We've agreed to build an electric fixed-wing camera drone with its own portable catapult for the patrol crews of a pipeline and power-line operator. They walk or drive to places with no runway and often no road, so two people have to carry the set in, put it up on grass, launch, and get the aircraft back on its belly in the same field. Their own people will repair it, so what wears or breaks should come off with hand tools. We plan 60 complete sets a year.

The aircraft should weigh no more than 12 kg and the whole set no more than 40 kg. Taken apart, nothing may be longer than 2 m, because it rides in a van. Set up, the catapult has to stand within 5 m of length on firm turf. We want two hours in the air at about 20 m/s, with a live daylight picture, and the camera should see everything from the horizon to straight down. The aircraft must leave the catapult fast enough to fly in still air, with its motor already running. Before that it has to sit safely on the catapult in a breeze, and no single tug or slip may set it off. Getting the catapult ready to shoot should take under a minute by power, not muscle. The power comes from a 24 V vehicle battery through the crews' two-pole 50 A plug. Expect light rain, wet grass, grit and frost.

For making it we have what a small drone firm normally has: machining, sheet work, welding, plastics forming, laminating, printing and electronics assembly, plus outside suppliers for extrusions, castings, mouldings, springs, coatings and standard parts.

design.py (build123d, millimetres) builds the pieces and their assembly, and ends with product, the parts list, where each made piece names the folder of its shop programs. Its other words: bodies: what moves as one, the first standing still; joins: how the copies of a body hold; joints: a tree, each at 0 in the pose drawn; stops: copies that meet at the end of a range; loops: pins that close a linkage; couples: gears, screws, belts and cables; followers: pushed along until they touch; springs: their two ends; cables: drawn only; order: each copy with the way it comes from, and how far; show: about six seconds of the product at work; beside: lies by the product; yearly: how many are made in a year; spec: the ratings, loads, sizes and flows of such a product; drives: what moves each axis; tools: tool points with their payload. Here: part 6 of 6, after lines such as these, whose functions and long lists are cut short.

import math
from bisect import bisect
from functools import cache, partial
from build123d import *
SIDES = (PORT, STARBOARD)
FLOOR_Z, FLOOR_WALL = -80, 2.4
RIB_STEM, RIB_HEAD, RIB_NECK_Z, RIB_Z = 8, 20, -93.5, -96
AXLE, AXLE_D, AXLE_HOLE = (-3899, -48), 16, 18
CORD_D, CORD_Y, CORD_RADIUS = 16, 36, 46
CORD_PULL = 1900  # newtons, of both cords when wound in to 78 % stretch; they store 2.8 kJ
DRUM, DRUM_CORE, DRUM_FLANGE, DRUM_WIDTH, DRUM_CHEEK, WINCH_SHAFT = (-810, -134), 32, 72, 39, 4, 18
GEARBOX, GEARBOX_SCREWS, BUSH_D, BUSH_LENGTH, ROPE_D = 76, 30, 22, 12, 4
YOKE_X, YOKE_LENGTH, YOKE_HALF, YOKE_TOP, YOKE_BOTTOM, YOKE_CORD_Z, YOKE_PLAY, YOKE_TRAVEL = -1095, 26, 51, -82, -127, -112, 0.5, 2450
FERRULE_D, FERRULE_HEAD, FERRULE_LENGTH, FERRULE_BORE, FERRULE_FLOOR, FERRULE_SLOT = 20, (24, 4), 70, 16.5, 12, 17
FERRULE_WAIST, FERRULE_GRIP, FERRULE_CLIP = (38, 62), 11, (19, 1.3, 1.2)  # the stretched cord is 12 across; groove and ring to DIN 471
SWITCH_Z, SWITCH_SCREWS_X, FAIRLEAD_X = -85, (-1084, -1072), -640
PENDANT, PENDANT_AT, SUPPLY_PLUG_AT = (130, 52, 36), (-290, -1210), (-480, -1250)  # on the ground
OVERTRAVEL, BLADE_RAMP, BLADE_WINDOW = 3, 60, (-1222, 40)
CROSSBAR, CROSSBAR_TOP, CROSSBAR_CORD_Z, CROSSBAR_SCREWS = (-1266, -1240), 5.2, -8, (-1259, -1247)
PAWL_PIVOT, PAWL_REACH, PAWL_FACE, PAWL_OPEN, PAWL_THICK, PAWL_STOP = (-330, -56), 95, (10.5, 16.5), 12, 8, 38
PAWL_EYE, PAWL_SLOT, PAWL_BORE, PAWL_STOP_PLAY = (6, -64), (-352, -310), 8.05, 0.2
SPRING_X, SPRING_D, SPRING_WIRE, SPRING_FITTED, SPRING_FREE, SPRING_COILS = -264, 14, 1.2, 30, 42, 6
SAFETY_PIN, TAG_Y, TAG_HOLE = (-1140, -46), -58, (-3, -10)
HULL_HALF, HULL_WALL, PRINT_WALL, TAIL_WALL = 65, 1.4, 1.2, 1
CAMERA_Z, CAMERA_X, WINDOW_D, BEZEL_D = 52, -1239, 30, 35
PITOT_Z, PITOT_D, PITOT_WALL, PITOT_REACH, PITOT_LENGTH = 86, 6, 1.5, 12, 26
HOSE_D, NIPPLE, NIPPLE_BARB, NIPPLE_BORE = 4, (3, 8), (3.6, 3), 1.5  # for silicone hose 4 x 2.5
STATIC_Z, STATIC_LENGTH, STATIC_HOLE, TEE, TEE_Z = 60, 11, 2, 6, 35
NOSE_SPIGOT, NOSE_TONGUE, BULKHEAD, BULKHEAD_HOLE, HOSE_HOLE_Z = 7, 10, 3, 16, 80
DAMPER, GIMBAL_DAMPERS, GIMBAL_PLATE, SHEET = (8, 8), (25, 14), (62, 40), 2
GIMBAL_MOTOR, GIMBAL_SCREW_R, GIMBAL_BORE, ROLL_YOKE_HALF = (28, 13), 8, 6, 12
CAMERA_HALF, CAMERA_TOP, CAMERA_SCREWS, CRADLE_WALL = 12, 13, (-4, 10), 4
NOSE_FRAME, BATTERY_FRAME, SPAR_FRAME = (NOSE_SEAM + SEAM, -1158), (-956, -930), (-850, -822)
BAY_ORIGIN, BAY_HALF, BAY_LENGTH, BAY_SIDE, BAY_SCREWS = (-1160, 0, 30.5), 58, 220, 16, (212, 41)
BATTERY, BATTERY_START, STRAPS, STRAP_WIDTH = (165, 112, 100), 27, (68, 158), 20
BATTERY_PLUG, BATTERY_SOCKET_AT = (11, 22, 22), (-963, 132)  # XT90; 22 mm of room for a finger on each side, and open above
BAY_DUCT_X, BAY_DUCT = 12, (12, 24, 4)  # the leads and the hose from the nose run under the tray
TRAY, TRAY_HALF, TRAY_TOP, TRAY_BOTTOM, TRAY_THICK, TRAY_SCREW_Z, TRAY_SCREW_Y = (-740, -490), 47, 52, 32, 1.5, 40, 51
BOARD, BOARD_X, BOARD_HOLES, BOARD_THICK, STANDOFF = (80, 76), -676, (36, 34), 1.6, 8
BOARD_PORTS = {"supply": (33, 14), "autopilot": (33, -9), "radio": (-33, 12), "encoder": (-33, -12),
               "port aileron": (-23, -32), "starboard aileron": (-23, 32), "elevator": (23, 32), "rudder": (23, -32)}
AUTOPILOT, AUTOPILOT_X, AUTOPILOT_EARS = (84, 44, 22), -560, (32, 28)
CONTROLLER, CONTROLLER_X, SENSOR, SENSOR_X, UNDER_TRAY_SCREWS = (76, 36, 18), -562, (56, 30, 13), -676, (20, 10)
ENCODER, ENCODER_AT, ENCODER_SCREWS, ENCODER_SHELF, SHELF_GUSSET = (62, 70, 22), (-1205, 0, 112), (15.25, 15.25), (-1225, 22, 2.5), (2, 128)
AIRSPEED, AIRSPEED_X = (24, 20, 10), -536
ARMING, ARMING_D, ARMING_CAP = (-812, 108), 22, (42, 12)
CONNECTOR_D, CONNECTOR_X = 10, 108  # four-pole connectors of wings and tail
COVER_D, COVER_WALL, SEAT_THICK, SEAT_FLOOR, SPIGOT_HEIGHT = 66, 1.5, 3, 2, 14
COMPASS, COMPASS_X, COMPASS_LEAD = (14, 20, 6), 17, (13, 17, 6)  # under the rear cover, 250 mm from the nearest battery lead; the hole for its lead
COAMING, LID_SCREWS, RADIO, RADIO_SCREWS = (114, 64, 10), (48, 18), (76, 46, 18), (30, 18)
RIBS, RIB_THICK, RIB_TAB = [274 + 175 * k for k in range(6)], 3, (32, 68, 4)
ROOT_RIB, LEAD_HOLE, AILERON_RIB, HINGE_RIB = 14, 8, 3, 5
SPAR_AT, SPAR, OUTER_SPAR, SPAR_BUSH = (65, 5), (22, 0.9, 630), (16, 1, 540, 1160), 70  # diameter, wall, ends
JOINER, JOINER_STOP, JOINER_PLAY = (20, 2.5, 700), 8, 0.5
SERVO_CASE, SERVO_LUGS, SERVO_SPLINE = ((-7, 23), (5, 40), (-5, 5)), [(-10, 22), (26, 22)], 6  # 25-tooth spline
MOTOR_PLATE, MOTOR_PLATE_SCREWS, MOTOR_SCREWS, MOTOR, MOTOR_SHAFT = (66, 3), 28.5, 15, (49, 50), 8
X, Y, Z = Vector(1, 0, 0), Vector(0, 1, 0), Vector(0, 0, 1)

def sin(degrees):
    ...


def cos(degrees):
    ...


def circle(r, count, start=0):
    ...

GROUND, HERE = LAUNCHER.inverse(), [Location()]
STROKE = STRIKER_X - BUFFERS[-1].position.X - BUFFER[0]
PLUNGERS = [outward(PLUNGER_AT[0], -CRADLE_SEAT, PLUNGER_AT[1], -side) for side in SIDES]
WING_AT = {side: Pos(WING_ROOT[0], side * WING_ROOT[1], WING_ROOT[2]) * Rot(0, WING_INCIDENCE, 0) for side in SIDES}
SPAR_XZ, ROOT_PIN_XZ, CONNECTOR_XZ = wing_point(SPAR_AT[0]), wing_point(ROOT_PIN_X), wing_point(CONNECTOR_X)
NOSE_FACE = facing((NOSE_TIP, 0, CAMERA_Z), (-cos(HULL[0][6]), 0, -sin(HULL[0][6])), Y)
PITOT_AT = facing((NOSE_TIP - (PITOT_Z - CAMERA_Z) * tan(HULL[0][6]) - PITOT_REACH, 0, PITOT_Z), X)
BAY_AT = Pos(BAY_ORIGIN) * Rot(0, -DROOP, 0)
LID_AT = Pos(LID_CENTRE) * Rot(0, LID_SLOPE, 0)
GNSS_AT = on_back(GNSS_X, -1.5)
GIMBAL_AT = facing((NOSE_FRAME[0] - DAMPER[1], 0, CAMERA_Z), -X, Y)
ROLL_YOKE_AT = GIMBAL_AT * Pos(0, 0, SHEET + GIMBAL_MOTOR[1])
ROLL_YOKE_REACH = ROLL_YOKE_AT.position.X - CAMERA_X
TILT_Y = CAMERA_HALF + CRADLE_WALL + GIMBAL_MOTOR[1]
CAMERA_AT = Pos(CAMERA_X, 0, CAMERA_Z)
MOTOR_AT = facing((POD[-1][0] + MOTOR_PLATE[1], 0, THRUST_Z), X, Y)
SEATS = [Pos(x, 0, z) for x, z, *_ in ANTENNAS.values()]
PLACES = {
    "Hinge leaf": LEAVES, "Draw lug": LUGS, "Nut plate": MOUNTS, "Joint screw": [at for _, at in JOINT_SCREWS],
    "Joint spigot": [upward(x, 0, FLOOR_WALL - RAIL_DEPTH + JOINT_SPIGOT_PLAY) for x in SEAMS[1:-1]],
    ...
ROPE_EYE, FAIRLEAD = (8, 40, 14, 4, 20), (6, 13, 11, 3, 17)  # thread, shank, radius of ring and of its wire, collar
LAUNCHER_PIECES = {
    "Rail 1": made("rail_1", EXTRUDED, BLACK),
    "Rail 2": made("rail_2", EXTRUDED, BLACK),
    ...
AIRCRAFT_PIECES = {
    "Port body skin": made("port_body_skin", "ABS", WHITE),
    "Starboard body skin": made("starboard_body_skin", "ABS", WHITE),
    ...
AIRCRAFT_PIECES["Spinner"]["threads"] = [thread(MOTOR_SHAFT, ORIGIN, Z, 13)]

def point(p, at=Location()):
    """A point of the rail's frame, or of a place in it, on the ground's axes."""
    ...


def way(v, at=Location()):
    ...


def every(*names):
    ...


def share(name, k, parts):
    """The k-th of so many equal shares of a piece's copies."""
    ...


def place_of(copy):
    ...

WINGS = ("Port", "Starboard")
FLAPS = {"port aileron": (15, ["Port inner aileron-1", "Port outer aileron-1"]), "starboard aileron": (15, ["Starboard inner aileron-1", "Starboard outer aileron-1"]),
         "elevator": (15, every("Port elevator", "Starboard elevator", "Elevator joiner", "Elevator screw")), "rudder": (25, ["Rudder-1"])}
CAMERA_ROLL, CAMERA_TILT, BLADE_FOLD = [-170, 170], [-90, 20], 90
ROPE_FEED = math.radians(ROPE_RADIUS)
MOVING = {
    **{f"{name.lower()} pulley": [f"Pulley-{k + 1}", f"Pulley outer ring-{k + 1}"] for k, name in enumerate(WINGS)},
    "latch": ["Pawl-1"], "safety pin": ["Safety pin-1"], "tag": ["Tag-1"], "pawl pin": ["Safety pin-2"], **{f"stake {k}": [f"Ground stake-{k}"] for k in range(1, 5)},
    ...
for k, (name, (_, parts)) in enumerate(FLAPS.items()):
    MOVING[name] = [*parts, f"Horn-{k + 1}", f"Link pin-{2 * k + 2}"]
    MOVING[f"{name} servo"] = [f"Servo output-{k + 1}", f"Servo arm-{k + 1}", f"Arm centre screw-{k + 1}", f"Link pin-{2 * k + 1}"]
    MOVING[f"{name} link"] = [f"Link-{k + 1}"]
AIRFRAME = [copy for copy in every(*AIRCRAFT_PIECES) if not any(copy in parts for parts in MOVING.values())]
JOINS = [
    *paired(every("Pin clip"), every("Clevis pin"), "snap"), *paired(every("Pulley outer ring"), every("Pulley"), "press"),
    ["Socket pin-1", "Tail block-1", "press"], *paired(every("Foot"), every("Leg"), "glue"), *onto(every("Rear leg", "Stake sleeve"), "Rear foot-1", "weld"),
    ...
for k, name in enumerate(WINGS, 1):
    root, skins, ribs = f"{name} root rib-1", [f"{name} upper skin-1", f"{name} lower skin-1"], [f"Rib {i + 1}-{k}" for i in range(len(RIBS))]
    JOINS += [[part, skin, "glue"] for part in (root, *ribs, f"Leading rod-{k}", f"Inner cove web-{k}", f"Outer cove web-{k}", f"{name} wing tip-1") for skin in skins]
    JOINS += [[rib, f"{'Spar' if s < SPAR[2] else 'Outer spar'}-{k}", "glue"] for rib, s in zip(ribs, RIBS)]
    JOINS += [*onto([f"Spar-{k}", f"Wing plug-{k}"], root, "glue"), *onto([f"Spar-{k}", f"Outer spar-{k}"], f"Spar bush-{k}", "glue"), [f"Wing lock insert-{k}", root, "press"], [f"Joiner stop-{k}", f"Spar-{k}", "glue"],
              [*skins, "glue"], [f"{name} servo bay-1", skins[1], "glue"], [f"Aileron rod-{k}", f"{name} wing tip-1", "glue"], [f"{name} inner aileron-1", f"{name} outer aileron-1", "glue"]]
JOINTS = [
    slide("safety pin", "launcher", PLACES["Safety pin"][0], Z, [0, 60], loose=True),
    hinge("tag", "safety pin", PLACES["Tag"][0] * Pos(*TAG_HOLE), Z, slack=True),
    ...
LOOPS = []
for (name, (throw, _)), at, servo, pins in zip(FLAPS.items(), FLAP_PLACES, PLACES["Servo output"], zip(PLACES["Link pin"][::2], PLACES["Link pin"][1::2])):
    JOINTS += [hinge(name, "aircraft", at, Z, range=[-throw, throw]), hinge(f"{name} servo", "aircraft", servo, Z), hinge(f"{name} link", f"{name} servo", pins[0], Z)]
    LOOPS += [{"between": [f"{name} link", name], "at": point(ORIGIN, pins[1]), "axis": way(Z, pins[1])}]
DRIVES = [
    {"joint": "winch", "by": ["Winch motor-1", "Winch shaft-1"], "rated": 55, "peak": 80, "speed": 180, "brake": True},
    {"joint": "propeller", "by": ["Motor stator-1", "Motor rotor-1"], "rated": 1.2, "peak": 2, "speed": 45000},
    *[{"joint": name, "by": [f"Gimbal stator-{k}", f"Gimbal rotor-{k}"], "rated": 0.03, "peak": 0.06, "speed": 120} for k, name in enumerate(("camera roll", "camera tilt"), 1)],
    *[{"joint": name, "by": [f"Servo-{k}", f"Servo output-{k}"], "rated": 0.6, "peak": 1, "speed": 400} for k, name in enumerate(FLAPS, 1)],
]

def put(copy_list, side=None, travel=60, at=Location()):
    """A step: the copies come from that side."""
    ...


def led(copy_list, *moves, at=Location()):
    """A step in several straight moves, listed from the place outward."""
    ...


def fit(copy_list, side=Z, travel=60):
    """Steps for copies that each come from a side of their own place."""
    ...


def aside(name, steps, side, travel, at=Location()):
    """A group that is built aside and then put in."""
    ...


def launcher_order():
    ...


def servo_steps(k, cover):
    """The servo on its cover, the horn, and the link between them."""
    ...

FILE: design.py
def wing_order(k):
    name, n, at, out = WINGS[k], k + 1, WING_AT[SIDES[k]], Y * SIDES[k]
    return [put(f"{name} root rib-1"), *fit([f"Wing lock insert-{n}", f"Wing plug-{n}"], Z, 20), put(f"Spar-{n}", out, 30), put(f"Joiner stop-{n}", -out, JOINER[2] / 2),
            *[put(f"Rib {i + 1}-{n}", out, SPAR[2]) for i, s in enumerate(RIBS) if s < SPAR[2]], put(f"Spar bush-{n}", out, 90), put(f"Outer spar-{n}", out, 110),
            *[put(f"Rib {i + 1}-{n}", out, SPAR[2]) for i, s in enumerate(RIBS) if s > SPAR[2]],
            put(f"Leading rod-{n}", -X, 10, at), put([f"Inner cove web-{n}", f"Outer cove web-{n}"], X, 60, at),
            *aside(f"{name.lower()} aileron", [put(f"{name} inner aileron-1"), put(f"{name} outer aileron-1", out, 10)], X, 60, at),
            *fit([f"Aileron rod-{n}"], Z, 560), put(f"{name} wing tip-1", Z, 20, place_of(f"Aileron rod-{n}")),
            *aside(f"{name.lower()} lower skin", [put(f"{name} lower skin-1"), put(f"{name} servo bay-1", Z, 20, at)], -Z, 40, at), put(f"{name} upper skin-1", Z, 40, at),
            *servo_steps(k, f"{name} servo cover-1")]


def aircraft_order():
    gimbal_screws = [share("Gimbal screw", k, 5) for k in range(5)]
    steps = [put("Starboard body skin-1"), *fit(every("Seam strap"), Z, 10)]
    steps += aside("battery bay", [
        put("Battery tray-1"), *aside("nose frame", [put("Nose frame-1"), *fit(every("Gimbal insert", "Nose insert") + share("Hatch insert", 0, 2)), *fit(share("Battery pad", 0, 2), Z, 10)], -X, 30, BAY_AT),
        *aside("battery frame", [put("Battery frame-1"), *fit(share("Hatch insert", 1, 2)), *fit(every("Bay insert", "Battery socket"), Z, 20), *fit(share("Battery pad", 1, 2), Z, 10)], X, 50, BAY_AT),
        *fit(every("Bay screw"), Z, 20)], -Y, 140)
    steps += aside("spar frame", [put("Spar frame-1"), put("Carry-through tube-1", Y, 140), *fit(every("Wing socket", "Arming socket"))], -Y, 140)
    frames = [[put(f"Tray frame {k + 1}-1"), *fit([f"Shoe insert-{k + 1}", *share("Door insert", k, 3)]), *(fit(every("Lid insert")) + fit(every("Root pin"), -Z, 30) if k == 0 else [])] for k in range(3)]
    steps += aside("avionics", [
        put("Avionics tray-1"), *fit(every("Tray nut"), Z, 10), *fit(every("Stand-off"), -Z, 30), put(every("Motor controller", "Current sensor"), -Z), *fit(every("Unit screw")),
        *aside("tray frame 2", frames[1], X, 150), put("Power board-1", Z), *fit(every("Board screw")),
        *fit(share("Damper", 1, 2)), put("Autopilot-1", Z), *fit(share("Damper screw", 1, 2)), put("Airspeed sensor-1", Z, 20),
        *aside("tray frame 1", frames[0], -X, 130), *aside("tray frame 3", frames[2], X, 40), *fit(every("Tray screw"))], -Y, 140)
    steps += aside("rear frame", [put("Rear frame-1"), *fit(every("Static port"), -Z, 24), put("Static tee-1", -X, 20)], -Y, 100)
    steps += aside("tail", [put("Tail body-1"), *fit(every("Motor insert", "Skid insert")), put("Skid-1", -Z), *fit(every("Skid screw")), put("Tailplane spar-1", Y, 300), put("Fin spar-1", Z, 110), *fit(every("Tail dowel", "Tail socket"), Z, 20)], -Y, 80)
    steps += [put("Port body skin-1", -Y, 80), put("Scoop-1", Vector(-1, 0, -1), 30), put("Shoe-1", -Z), put("Service door-1", Y), *fit(every("Shoe screw", "Door screw")),
              *fit(share("Damper", 0, 2)), *aside("roll motor", [put("Gimbal plate-1"), put(["Gimbal stator-1", "Gimbal rotor-1"], -X), *fit(["Cable bush-1", *gimbal_screws[0]])], -X, 30),
              *fit(share("Damper screw", 0, 2)), put("Roll yoke-1", -X), *fit(["Cable bush-2", *gimbal_screws[1]]), put(["Gimbal stator-2", "Gimbal rotor-2"], -Y), *fit(gimbal_screws[2]),
              put("Camera cradle-1", -Y), *fit(gimbal_screws[3]), put("Camera-1", -Y), *fit(gimbal_screws[4]), put("Video encoder-1", -X, 80), *fit(every("Encoder screw"))]
    nose = [put("Nose-1"), *fit(["Chin window-1"]), put("Chin guard-1", -Z), *aside("lens", [put("Bezel-1"), *fit(["Window-1"], -Z)], Z, 20, NOSE_FACE), *fit(["Pitot tube-1"], -Z)]
    steps += [{"group": "nose", "steps": nose}, led("@nose", Vector(-20, 0, -5), -X * 90)]
    steps += [*fit(every("Nose screw"), Z, 20), put("Joiner-1", Y, 450)]
    for k, name in enumerate(WINGS):
        out, n = Y * SIDES[k], k + 1
        steps += aside(f"{name.lower()} wing", wing_order(k), out, 300) + fit([f"Wing lock screw-{n}"], Z, 30)
    steps += [put("Elevator joiner-1", Y, 110)]
    for k, name in enumerate(WINGS):
        out, n = Y * SIDES[k], k + 1
        half = [put(f"{name} tailplane-1"), put(f"{name} elevator-1", X), put(f"Elevator rod-{n}", out, 200), put(f"Tailplane tip-{n}", out, 20)]
        steps += aside(f"{name.lower()} tailplane", half + (fit(["Tail plug-1"], Z, 20) + servo_steps(2, "Elevator servo cover-1") if k else []), out, 220) + fit([f"Elevator screw-{n}"], Z, 20)
    steps += aside("fin", [put("Fin-1"), put("Rudder-1", X), *fit(["Rudder rod-1"], -Z, 300), *fit(["Tail plug-2"], Z, 20), *servo_steps(3, "Rudder servo cover-1")], Z, 170) + fit(every("Tail screw nut", "Tail screw"))
    steps += aside("motor", [put("Motor plate-1"), put(every("Motor stator", "Motor rotor"), X), *fit(every("Motor screw"))], X, 30) + fit(every("Motor plate screw"))
    steps += aside("propeller", [put("Propeller hub-1"), *fit(every("Propeller blade"), X, 20), *fit(every("Blade screw", "Blade nut"))], X, 40) + fit(["Spinner-1"])
    steps += [*fit(["Compass-1"]), *fit(every("Antenna seal", "Front antenna", "Rear antenna")), *fit(every("Antenna screw")), *fit(every("Front antenna cover", "Rear antenna cover"), Z, 140), *fit(every("Antenna cover screw"), Z, 12)]
    steps += fit(["Lid gasket-1"]) + aside("lid", [put("Heat sink-1"), put("Radio-1", -Z, 20, LID_AT), *fit(share("Lid screw", 1, 2))], Z, 40, LID_AT) + fit(share("Lid screw", 0, 2))
    steps += [put("Battery-1", Z, 150, BAY_AT), {"put": every("Battery strap"), "in_place": "tied"}, put("Battery plug-1", Z, 100)]
    return steps + aside("hatch", [put("Hatch-1"), *fit(["Satellite receiver-1"])], Z, 110) + fit(every("Hatch screw", "Arming plug"), Z, 20)


# ---------------------------------------------------------------- cords and cables

def cable(d, finish, **runs):
    """Through points of the rail's frame, body by body."""
    stations = [(body.replace("_", " "), Vector(p)) for body, points in runs.items() for p in points]
    heads = [(stations[min(k + 1, len(stations) - 1)][1] - stations[max(k - 1, 0)][1]).normalized() for k in range(len(stations))]
    return {"d": d, "finish": finish, "through": [[body, point(p), way(head)] for (body, p), head in zip(stations, heads)]}


def within(at, *points):
    return [(at * Pos(p)).position for p in points]


def wire(d, *points, finish="black rubber"):
    return cable(d, finish, aircraft=points)


def hose(*points):
    return wire(HOSE_D, *points, finish="white rubber")


def under_battery(y):
    """From behind the battery frame, along the keel, and up through the tray's duct."""
    return [(BATTERY_FRAME[1] - 1, y, 80.5), *within(BAY_AT, *[(x, y, z) for x, z in ((BAY_LENGTH, -2.8), (STRAPS[1], -3), (STRAPS[0], -3), (28, -3), (BAY_DUCT_X + 1, 1), (BAY_DUCT_X - 2, 10))])]


def from_board(name):
    x, y = BOARD_PORTS[name]
    return within(PLACES["Power board"][0], (x, y, BOARD_THICK + 7), (x, y, BOARD_THICK + 14))


def launcher_cables():
    """Two elastic cords, the winch rope, lanyard and tag string; then the leads of winch, limit switch and supply."""
    cords = [cable(CORD_D, "#3d5a80 fabric", carriage=[(CROSSBAR[1] - FERRULE_WAIST[1] - 6, side * CORD_Y, CROSSBAR_CORD_Z)],
                   launcher=[(AXLE[0] - CORD_RADIUS * sin(a), side * CORD_Y, AXLE[1] + CORD_RADIUS * cos(a)) for a in range(0, 181, 30)],
                   yoke=[(YOKE_X - x, side * CORD_Y, YOKE_CORD_Z) for x in (FERRULE_LENGTH + 20, FERRULE_WAIST[1] + 6)]) for side in SIDES]
    eye, (x, y) = RIB_Z - sum(FAIRLEAD[2:4]) - 1, PENDANT_AT
    return [*cords,
            cable(ROPE_D, "dark grey fabric", yoke=[(YOKE_X + 2 * ROPE_EYE[2] + ROPE_EYE[3] + 1, 0, YOKE_CORD_Z)], winch=[(DRUM[0], 0, DRUM[1] + (DRUM_CORE + ROPE_D) / 2)]),
            cable(4, "black fabric", latch=[(PAWL_PIVOT[0] + PAWL_EYE[0] - x, y, PAWL_PIVOT[1] + PAWL_EYE[1]) for x, y in ((0, 3), (0, -4), (3, -9), (16, -10))],
                  launcher=[(FAIRLEAD_X + 6, -1, eye), (FAIRLEAD_X - 12, -10, eye), (FAIRLEAD_X, -24, eye), (-540, -28, -119), (-290, -60, -152), (-75, -85, -196),
                            *within(GROUND, (97, -47, 8), (130, 60, 2), (150, 300, 2))]),
            cable(2, "black fabric", safety_pin=within(PLACES["Safety pin"][0], (0, -5.5, 20)), tag=within(PLACES["Tag"][0] * Pos(*TAG_HOLE), (0, 12, -10), (0, 1.5, -3), (0, 1.5, 1))),
            cable(7, "black rubber", launcher=[(DRUM[0], 64, DRUM[1] + 36), (DRUM[0] + 6, 62, -78), (-760, 52, -58), (-690, 38, -80), (-603, 20, -130), (-420, 80, -213),
                                               *within(GROUND, (-137, -261, 8), (-250, -290, 4), (-374, -430, 4), (-390, -560, 45), (-380, -700, 25), (-360, -820, 60), (-370, -790, 150),
                                                       (-385, -670, 140), (-400, -620, 30), (-330, -760, 4), (x + 10, -1040, 4), (x + 8, y + PENDANT[0] / 2, 14))]),
            cable(4, "black rubber", launcher=[(SWITCH_SCREWS_X[1] + 8, -24, SWITCH_Z), (-1000, -26, -84), (-880, -32, -80), (-780, -34, -72), (-680, -28, -84), (-581, -22, -104), (-420, 30, -150), (-272, 80, -217),
                                               *within(GROUND, (-137, -240, 8), (-260, -270, 2), (-400, -420, 2), (-380, -520, 70), (-370, -610, 95), (-365, -700, 50), (-400, -800, 20), (-380, -900, 70),
                                                       (-330, -960, 10), (x - 10, -1070, 2), (x - 8, y + PENDANT[0] / 2, 14))]),
            cable(7, "black rubber", launcher=within(GROUND, (x, y - PENDANT[0] / 2, 14), (x - 20, y - 120, 4), (x - 130, y - 140, 4), (SUPPLY_PLUG_AT[0], SUPPLY_PLUG_AT[1] - 60, 5), (SUPPLY_PLUG_AT[0], SUPPLY_PLUG_AT[1] - 24, 8)))]


def aircraft_cables():
    """The leads of motor and receiver have in-line plugs that aren't drawn, and the white ones are the pitot and static hoses"""
    red, pack, plug = "red rubber", BATTERY_START + BATTERY[0], PLACES["Battery plug"][0]
    sensor, controller, pilot = ([x + i * size[0] / 2 for i in SIDES] for x, size in ((SENSOR_X, SENSOR), (CONTROLLER_X, CONTROLLER), (AUTOPILOT_X, AUTOPILOT)))
    pilot_top, socket, radio = TRAY_TOP + DAMPER[1] + AUTOPILOT[2], HULL_HALF - 12, -RADIO[2]
    servos = [within(at, (-16, 0, 11), (-12, 0, 12), (SERVO_CASE[0][0], 0, 12)) for at in PLACES["Servo"]]
    encoder_foot, (pitot_nipple, static_nipple) = ENCODER_AT[2] - ENCODER[2], within(PLACES["Airspeed sensor"][0], *[(side * (AIRSPEED[0] / 2 + NIPPLE[1]), 0, AIRSPEED[2] / 2) for side in SIDES])
    slack = [(-1197 - 17 * sin(a), -46 + a / 72, 59 + 17 * cos(a)) for a in range(0, 361, 60)]  # lets the nose come off, 110 mm
    tee, tee_reach = PLACES["Static tee"][0], TEE / 2 + NIPPLE[1]
    through_roll = [(-1175.5, 16, 72), (-1174, 7, 61), (-1171.5, 0, 57), (-1174, -0.9, CAMERA_Z), *within(GIMBAL_AT, (-0.9, 0, 2))]
    to_nose = [[(-850, y, 90), (-880, y, 86), *under_battery(y), (-1157, y, 62), (-1161, y, z - 4), (NOSE_FRAME[0], y, z), (-1183, y + 9, z), (x, 32, z), (x, ENCODER[1] / 2 + 11, z + 11), (x, ENCODER[1] / 2, encoder_foot + 11)]
               for x, y, z in ((-1192, 0, HOSE_HOLE_Z + 3), (-1186, 4.5, HOSE_HOLE_Z - 1))]
    cables = [
        *[wire(5, *within(BAY_AT, (pack, y, 94), (pack + 8, y, 97)), *within(plug, (-13, y, 38), (-3, y, 34), (0, y, 26), (0, y, BATTERY_PLUG[2] - 2)), finish=finish)
          for y, finish in ((-5.5, red), (5.5, "black rubber"))],
        *[wire(5, *within(plug, (0, y, -BATTERY_PLUG[2]), (6, y, -32)), (-931, y, 98.5), (-900, y + 4, 100), (-835, y + 14, 102), (-810, y + 14, 92), (-790, y + 12, 80), (-762, y + 3, 52), (-735, y, 43), (sensor[0], y, 44), finish=finish)
          for y, finish in ((-5.5, red), (5.5, "black rubber"))],
        wire(5, (sensor[1] - 12, -SENSOR[1] / 2, 45), (-666, -28, 45), (-682, -33, 44), (-735, -30, 44), (-762, -26, 58), (-786, -22, 88), (ARMING[0] + 8, -34, ARMING[1] - 2), (ARMING[0] + 5, -socket, ARMING[1]), finish=red),
        wire(5, (ARMING[0] - 5, -socket, ARMING[1]), (ARMING[0] - 4, -32, ARMING[1] - 4), (-796, -18, 84), (-764, -21, 50), (-735, -23, 39), (-650, -22, 38), (-620, -8, 40), (controller[0], -5, 42), finish=red),
        wire(5, (sensor[1], 5, 44), (controller[0], 5, 42)),
        *[wire(4, (controller[1], y, 41), (-490, y, 44), (-440, y, 54), (-388, y, 66), (-236, y, 73), (-110, y, 74), (-80, 0.9 * y, 82), (-70, 0.9 * y, 106), (-68, y, 150), (-68, y, 218),
               (-56, y, 238), (-9, y, 240), (14, 1.5 * y, 236),
               *within(MOTOR_AT, (*hole, -26), (*hole, 0))) for y, hole in zip((-4.5, 0, 4.5), [circle(MOTOR_SCREWS + 1.5, 4, 45)[k] for k in (2, 0, 3)])],
        wire(3, (sensor[0] + 12, SENSOR[1] / 2, 44), (-684, 25, 43), (-652, 26, 43), (-628, 26, 44), (-618, 24, 58), (-622, 20, 78), (-636, 16, 84), *from_board("supply")[::-1], finish=red),
        wire(3, *from_board("autopilot"), (-634, -9, 84), (-618, -9, 78), (pilot[0], -9, 74)),
        wire(3, *from_board("radio"), *within(LID_AT, (4, 12, radio - 30), (4, 12, radio))),
        wire(3, *from_board("encoder"), (-712, -12, 92), (-727, -9, 104), (-800, 1, 104), (-835, 2, 95), *to_nose[0]),
        wire(2, (pilot[0], 10, 66), (-613, 11, 61), (-613, 13, 46), (controller[0], 14, 42)), wire(2, (pilot[0], -16, 66), (-616, -16, 59), (-625, -15, 46), (sensor[1], -12, 44)),
        wire(3, (-580, 4, pilot_top), (-592, 4, 110), (-664, 2, 134), *within(LID_AT, (22, 0, radio - 14), (20, 0, radio))),
        wire(3, *within(LID_AT, (-20, 6, radio), (-22, 6, radio - 14)), (-765, 6, 135), (-810, 4.5, 106), (-835, 5, 94), *to_nose[1]),
        wire(2, (pilot[1], -12, 72), (-503, -13, 80), (-460, -8, 100), (-410, -2, 104), (-390, -2, 116), *within(SEATS[1], (0, 2.6, -45), (0, 2.6, -30), (COMPASS_LEAD[0], COMPASS_LEAD[1] + 1, -8),
                                                                                                                (COMPASS_LEAD[0], COMPASS_LEAD[1] + 1, SEAT_FLOOR), (COMPASS_X, COMPASS[1] / 2, SEAT_FLOOR + 4))),
        wire(3, *within(LID_AT, (-32, -10, radio), (-36, -10, radio - 12)), (-785, -2, 160), (-812, 0, 176), *within(SEATS[0], (0, 0, -10), (0, 0, SPIGOT_HEIGHT - 8))),
        wire(3, *within(LID_AT, (32, -10, radio), (38, -10, radio - 14)), (-617, -4, 140), (-503, 0, 118), (-415, 0, 102), (-390, 0, 114), *within(SEATS[1], (0, 0, -50), (0, 0, SPIGOT_HEIGHT - 8))),
        wire(2.5, (-560, -12, pilot_top), (-580, -18, 115), (-727, -20, 128), (-835, -26, 136), (-900, -44, 154), (-935, -44, 157), (-958, -43, 162), (-968, -35, 165), (-977, -20, 167), *within(GNSS_AT, (4, -3, -12), (1.5, 0, 0))),
        wire(2, (AIRSPEED_X, AIRSPEED[1] / 2, pilot_top + 5), (AIRSPEED_X - 6, 17, pilot_top + 7), (AIRSPEED_X - 16, 17, pilot_top + 6), (AIRSPEED_X - 20, 16, pilot_top)),
        hose(pitot_nipple, (-570, -3, 92), (-640, -2, 100), (-727, 0, 100), (-800, -2, 96), (-835, -2, 93), (-880, -3, 87), *under_battery(-5), (-1157, -4, 62), (-1161, -4, 75), (NOSE_FRAME[0], -4, HOSE_HOLE_Z),
             (-1182, -18, 80), (-1186, -38, 78), *slack, (-1222, -37, 77), (-1241, -27, 83), (-1249, -10, 87), *within(PITOT_AT, (0, 0, PITOT_LENGTH + NIPPLE[1]))),
        hose(static_nipple, (-500, -5, 85), (-468, -16, 66), (-432, -10, 41), *within(tee, (-tee_reach, 0, 0))),
        *[hose(*within(port, (0, 0, STATIC_LENGTH + NIPPLE[1])), *within(tee, (1, side * 25, 18), (0, side * 22, 6), (0, side * tee_reach, 0))) for side, port in zip(SIDES, PLACES["Static port"])],
        wire(2, (-1190, -6, encoder_foot), *within(GIMBAL_AT, (-3, -24, 8), (0, -GIMBAL_MOTOR[0] / 2, 4.5))),
        cable(1.6, "black rubber", aircraft=[(-1177, 18, encoder_foot), *through_roll],
              camera_roll=within(ROLL_YOKE_AT, (-0.5, 0, 1), (-7, 0, 8), (-18, 0, 12), (-22, 0, ROLL_YOKE_REACH - 8)), camera_tilt=within(CAMERA_AT, (1, -CAMERA_HALF - 6, 0), (0, -CAMERA_HALF, 0))),
        cable(1.6, "black rubber", aircraft=[(-1177, 22, encoder_foot), *(Vector(p) + Y * 1.8 for p in through_roll)],
              camera_roll=within(ROLL_YOKE_AT, (1.8, 0, 1), (8, 0, 8), (22, 0, 10), (TILT_Y - 2.5, 0, ROLL_YOKE_REACH - GIMBAL_MOTOR[0] / 2))),
    ]
    for side, name in zip(SIDES, FLAPS):
        x, z = CONNECTOR_XZ
        ribs = within(WING_AT[side], *[(CONNECTOR_X - 2 - 3 * k, side * s, SPAR_AT[1]) for k, s in enumerate([12, *RIBS[:AILERON_RIB + 1]])])
        cables += [wire(3, *from_board(name), (-706, side * 31, 112), (-750, side * 30, 140), (x + 5, side * 38, z - 2), (x, side * socket, z)),
                   wire(3, *ribs, *within(PLACES["Servo"][side > 0], *[(x, side * y, z) for x, y, z in ((16, -4, -16), (19, -2, -5), (19, -1.5, SERVO_CASE[1][0]))]))]
    aft = [(-644, 28, 96), (-503, 14, 100), (-388, 12, 90), (-236, 5, 85), (-160, 4, 84), (-110, 4, 84), (-92, 3, 92), (-86, 3, 106), (-82, 4, 135), (-78, 4, 200)]
    sockets, plugs = ([within(at, (0, 0, -19), (0, 0, -12)) for at in PLACES[name]] for name in ("Tail socket", "Tail plug"))
    cables += [wire(3, *from_board("elevator"), *aft, (-79, 7, 219), *sockets[0]), wire(3, *plugs[0][::-1], *servos[2][1:]),
               wire(3, *from_board("rudder"), *[(x, -y, z) for x, y, z in aft], (-80, -2, 238), *sockets[1]), wire(3, *plugs[1][::-1], *within(PLACES["Servo"][3], (8, 0, -3), (12, 0, SERVO_CASE[1][0])))]
    return cables


product = {
    "name": "Fixed-wing camera drone on its launcher",
    "yearly": 60,
    "pieces": {**LAUNCHER_PIECES, **AIRCRAFT_PIECES},
    "bodies": {"launcher": [], "aircraft": AIRFRAME, **MOVING},
    "joins": JOINS,
    "joints": JOINTS,
    "loops": LOOPS,
    "stops": [{"joint": joint, "at": at, "between": between} for joint, at, between in [
        ("latch", 0, ["Pawl-1", "Latch pin-2"]), ("latch", PAWL_OPEN, ["Pawl-1", "Latch pin-2"]),
        ("yoke", 0, ["Cord yoke-1", "Yoke stop-1"]), ("yoke", YOKE_TRAVEL, ["Cord yoke-1", "Yoke stop-2"]),
        ("carriage", -OVERTRAVEL, ["Carriage blade-1", "Tail block-1"]), ("carriage", STROKE, ["Striker-1", every("Buffer pad")[-1]]), ("aircraft", 0, ["Shoe-1", "Cradle-1"]),
        *[(f"blade {k}", at, [f"Propeller blade-{k}", "Propeller hub-1"]) for k in (1, 2) for at in (0, BLADE_FOLD)]]],
    "couples": [{"follows": "yoke", "drive": "winch", "ratio": ROPE_FEED, "cable": True}],
    "followers": [{"joint": f"plunger {k}", "between": [f"Plunger ball-{k}", "Shoe-1"], "toward": 1} for k in (1, 2)],
    "springs": [{"copy": "Pawl spring-1", "from": ["launcher", point((SPRING_X, 0, FLOOR_Z))], "to": ["latch", point((SPRING_X, 0, FLOOR_Z + SPRING_FITTED))]}],
    "drives": DRIVES,
    "tools": [{"on": "Camera-1", "at": point((-24, 0, 0), CAMERA_AT), "payload_kg": 0}],  # the camera is itself the payload
    "beside": every("Pendant", "Supply plug"),
    "order": [*launcher_order(), {"group": "aircraft", "steps": aircraft_order()}, led("@aircraft", -X * 20, Z * 300),
              *[put([f"Plunger-{k}", f"Plunger ball-{k}"], -Z, 20, at) for k, at in enumerate(PLUNGERS, 1)]],  # set once, against the shoe's notches, to the hold-back force
    # Aircraft: 22.2 V from the pack, through its plug to the current sensor, 10 AWG, where it branches. The controls stay alive with the arming plug out or the motor's fuse blown:
    #   propeller motor, 80 A peak: 100 A fuse, arming plug (which cuts the motor alone), motor controller, three 12 AWG phases; throttle and current signals by two leads to the autopilot
    #   power board, through the 10 A tap ahead of both: 5 V 3 A for autopilot, satellite receiver, compass and air data sensor (CAN and I2C, one lead each); 12 V 3 A for radio and video encoder;
    #   two rails of 7.4 V 5 A, one for starboard aileron and elevator, one for port aileron and rudder: each servo, 2.5 A peak, has its own resettable fuse,
    #   and gets the autopilot's pulses by the same lead, through the connector at its root
    #   roll and tilt motors with their encoders, and the camera: video encoder, three leads, two of them through the roll motor's shaft
    # Launcher: 24 V 30 A from a vehicle battery by the supply plug, through the pendant's fuse, stop button and relays to the winch motor and its brake;
    #   the reed switch at the yoke opens the hauling relay; the winch's geared switch, by the motor's lead, backs it up, and opens the slackening relay with three turns left on the drum
    "cables": launcher_cables() + aircraft_cables(),
    "show": [
        {"move": {"port aileron": 15, "starboard aileron": -15, "elevator": 15, "rudder": 25, "camera roll": 170}, "seconds": 1},
        {"move": {"port aileron": -15, "starboard aileron": 15, "elevator": -15, "rudder": -25, "camera roll": 0, "camera tilt": -80}, "seconds": 1},
        {"move": {"port aileron": 0, "starboard aileron": 0, "elevator": 0, "rudder": 0, "safety pin": 60}, "seconds": 0.5},
        {"move": {"pawl pin": 60}, "seconds": 0.3},
        {"move": {"latch": PAWL_OPEN}, "seconds": 0.5, "steady": True},
        {"move": {"carriage": STROKE, **{f"{name.lower()} pulley": -side * round(math.degrees(STROKE / CORD_RADIUS)) for name, side in zip(WINGS, SIDES)}}, "seconds": 1.4, "steady": True},
        {"move": {"aircraft": 1200, "propeller": 720, "elevator": -8}, "seconds": 0.6, "steady": True},
        {"move": {"winch": round(YOKE_TRAVEL / ROPE_FEED / 2), "propeller": 2160, "camera tilt": -10}, "seconds": 1.2, "steady": True},
    ],
    "spec": {"grams": 30000,  # an estimate: 10 to 11 kg of aircraft on a launcher of about 20 kg
             "loads": [{"on": "Crossbar-1", "newtons": CORD_PULL, "way": way(-X)}],
             "work": [{"drive": "winch", "by": "motor", "out": "yoke", "travel": YOKE_TRAVEL, "newtons": CORD_PULL, "rated": 1000 * DRIVES[0]["rated"]}]},
}
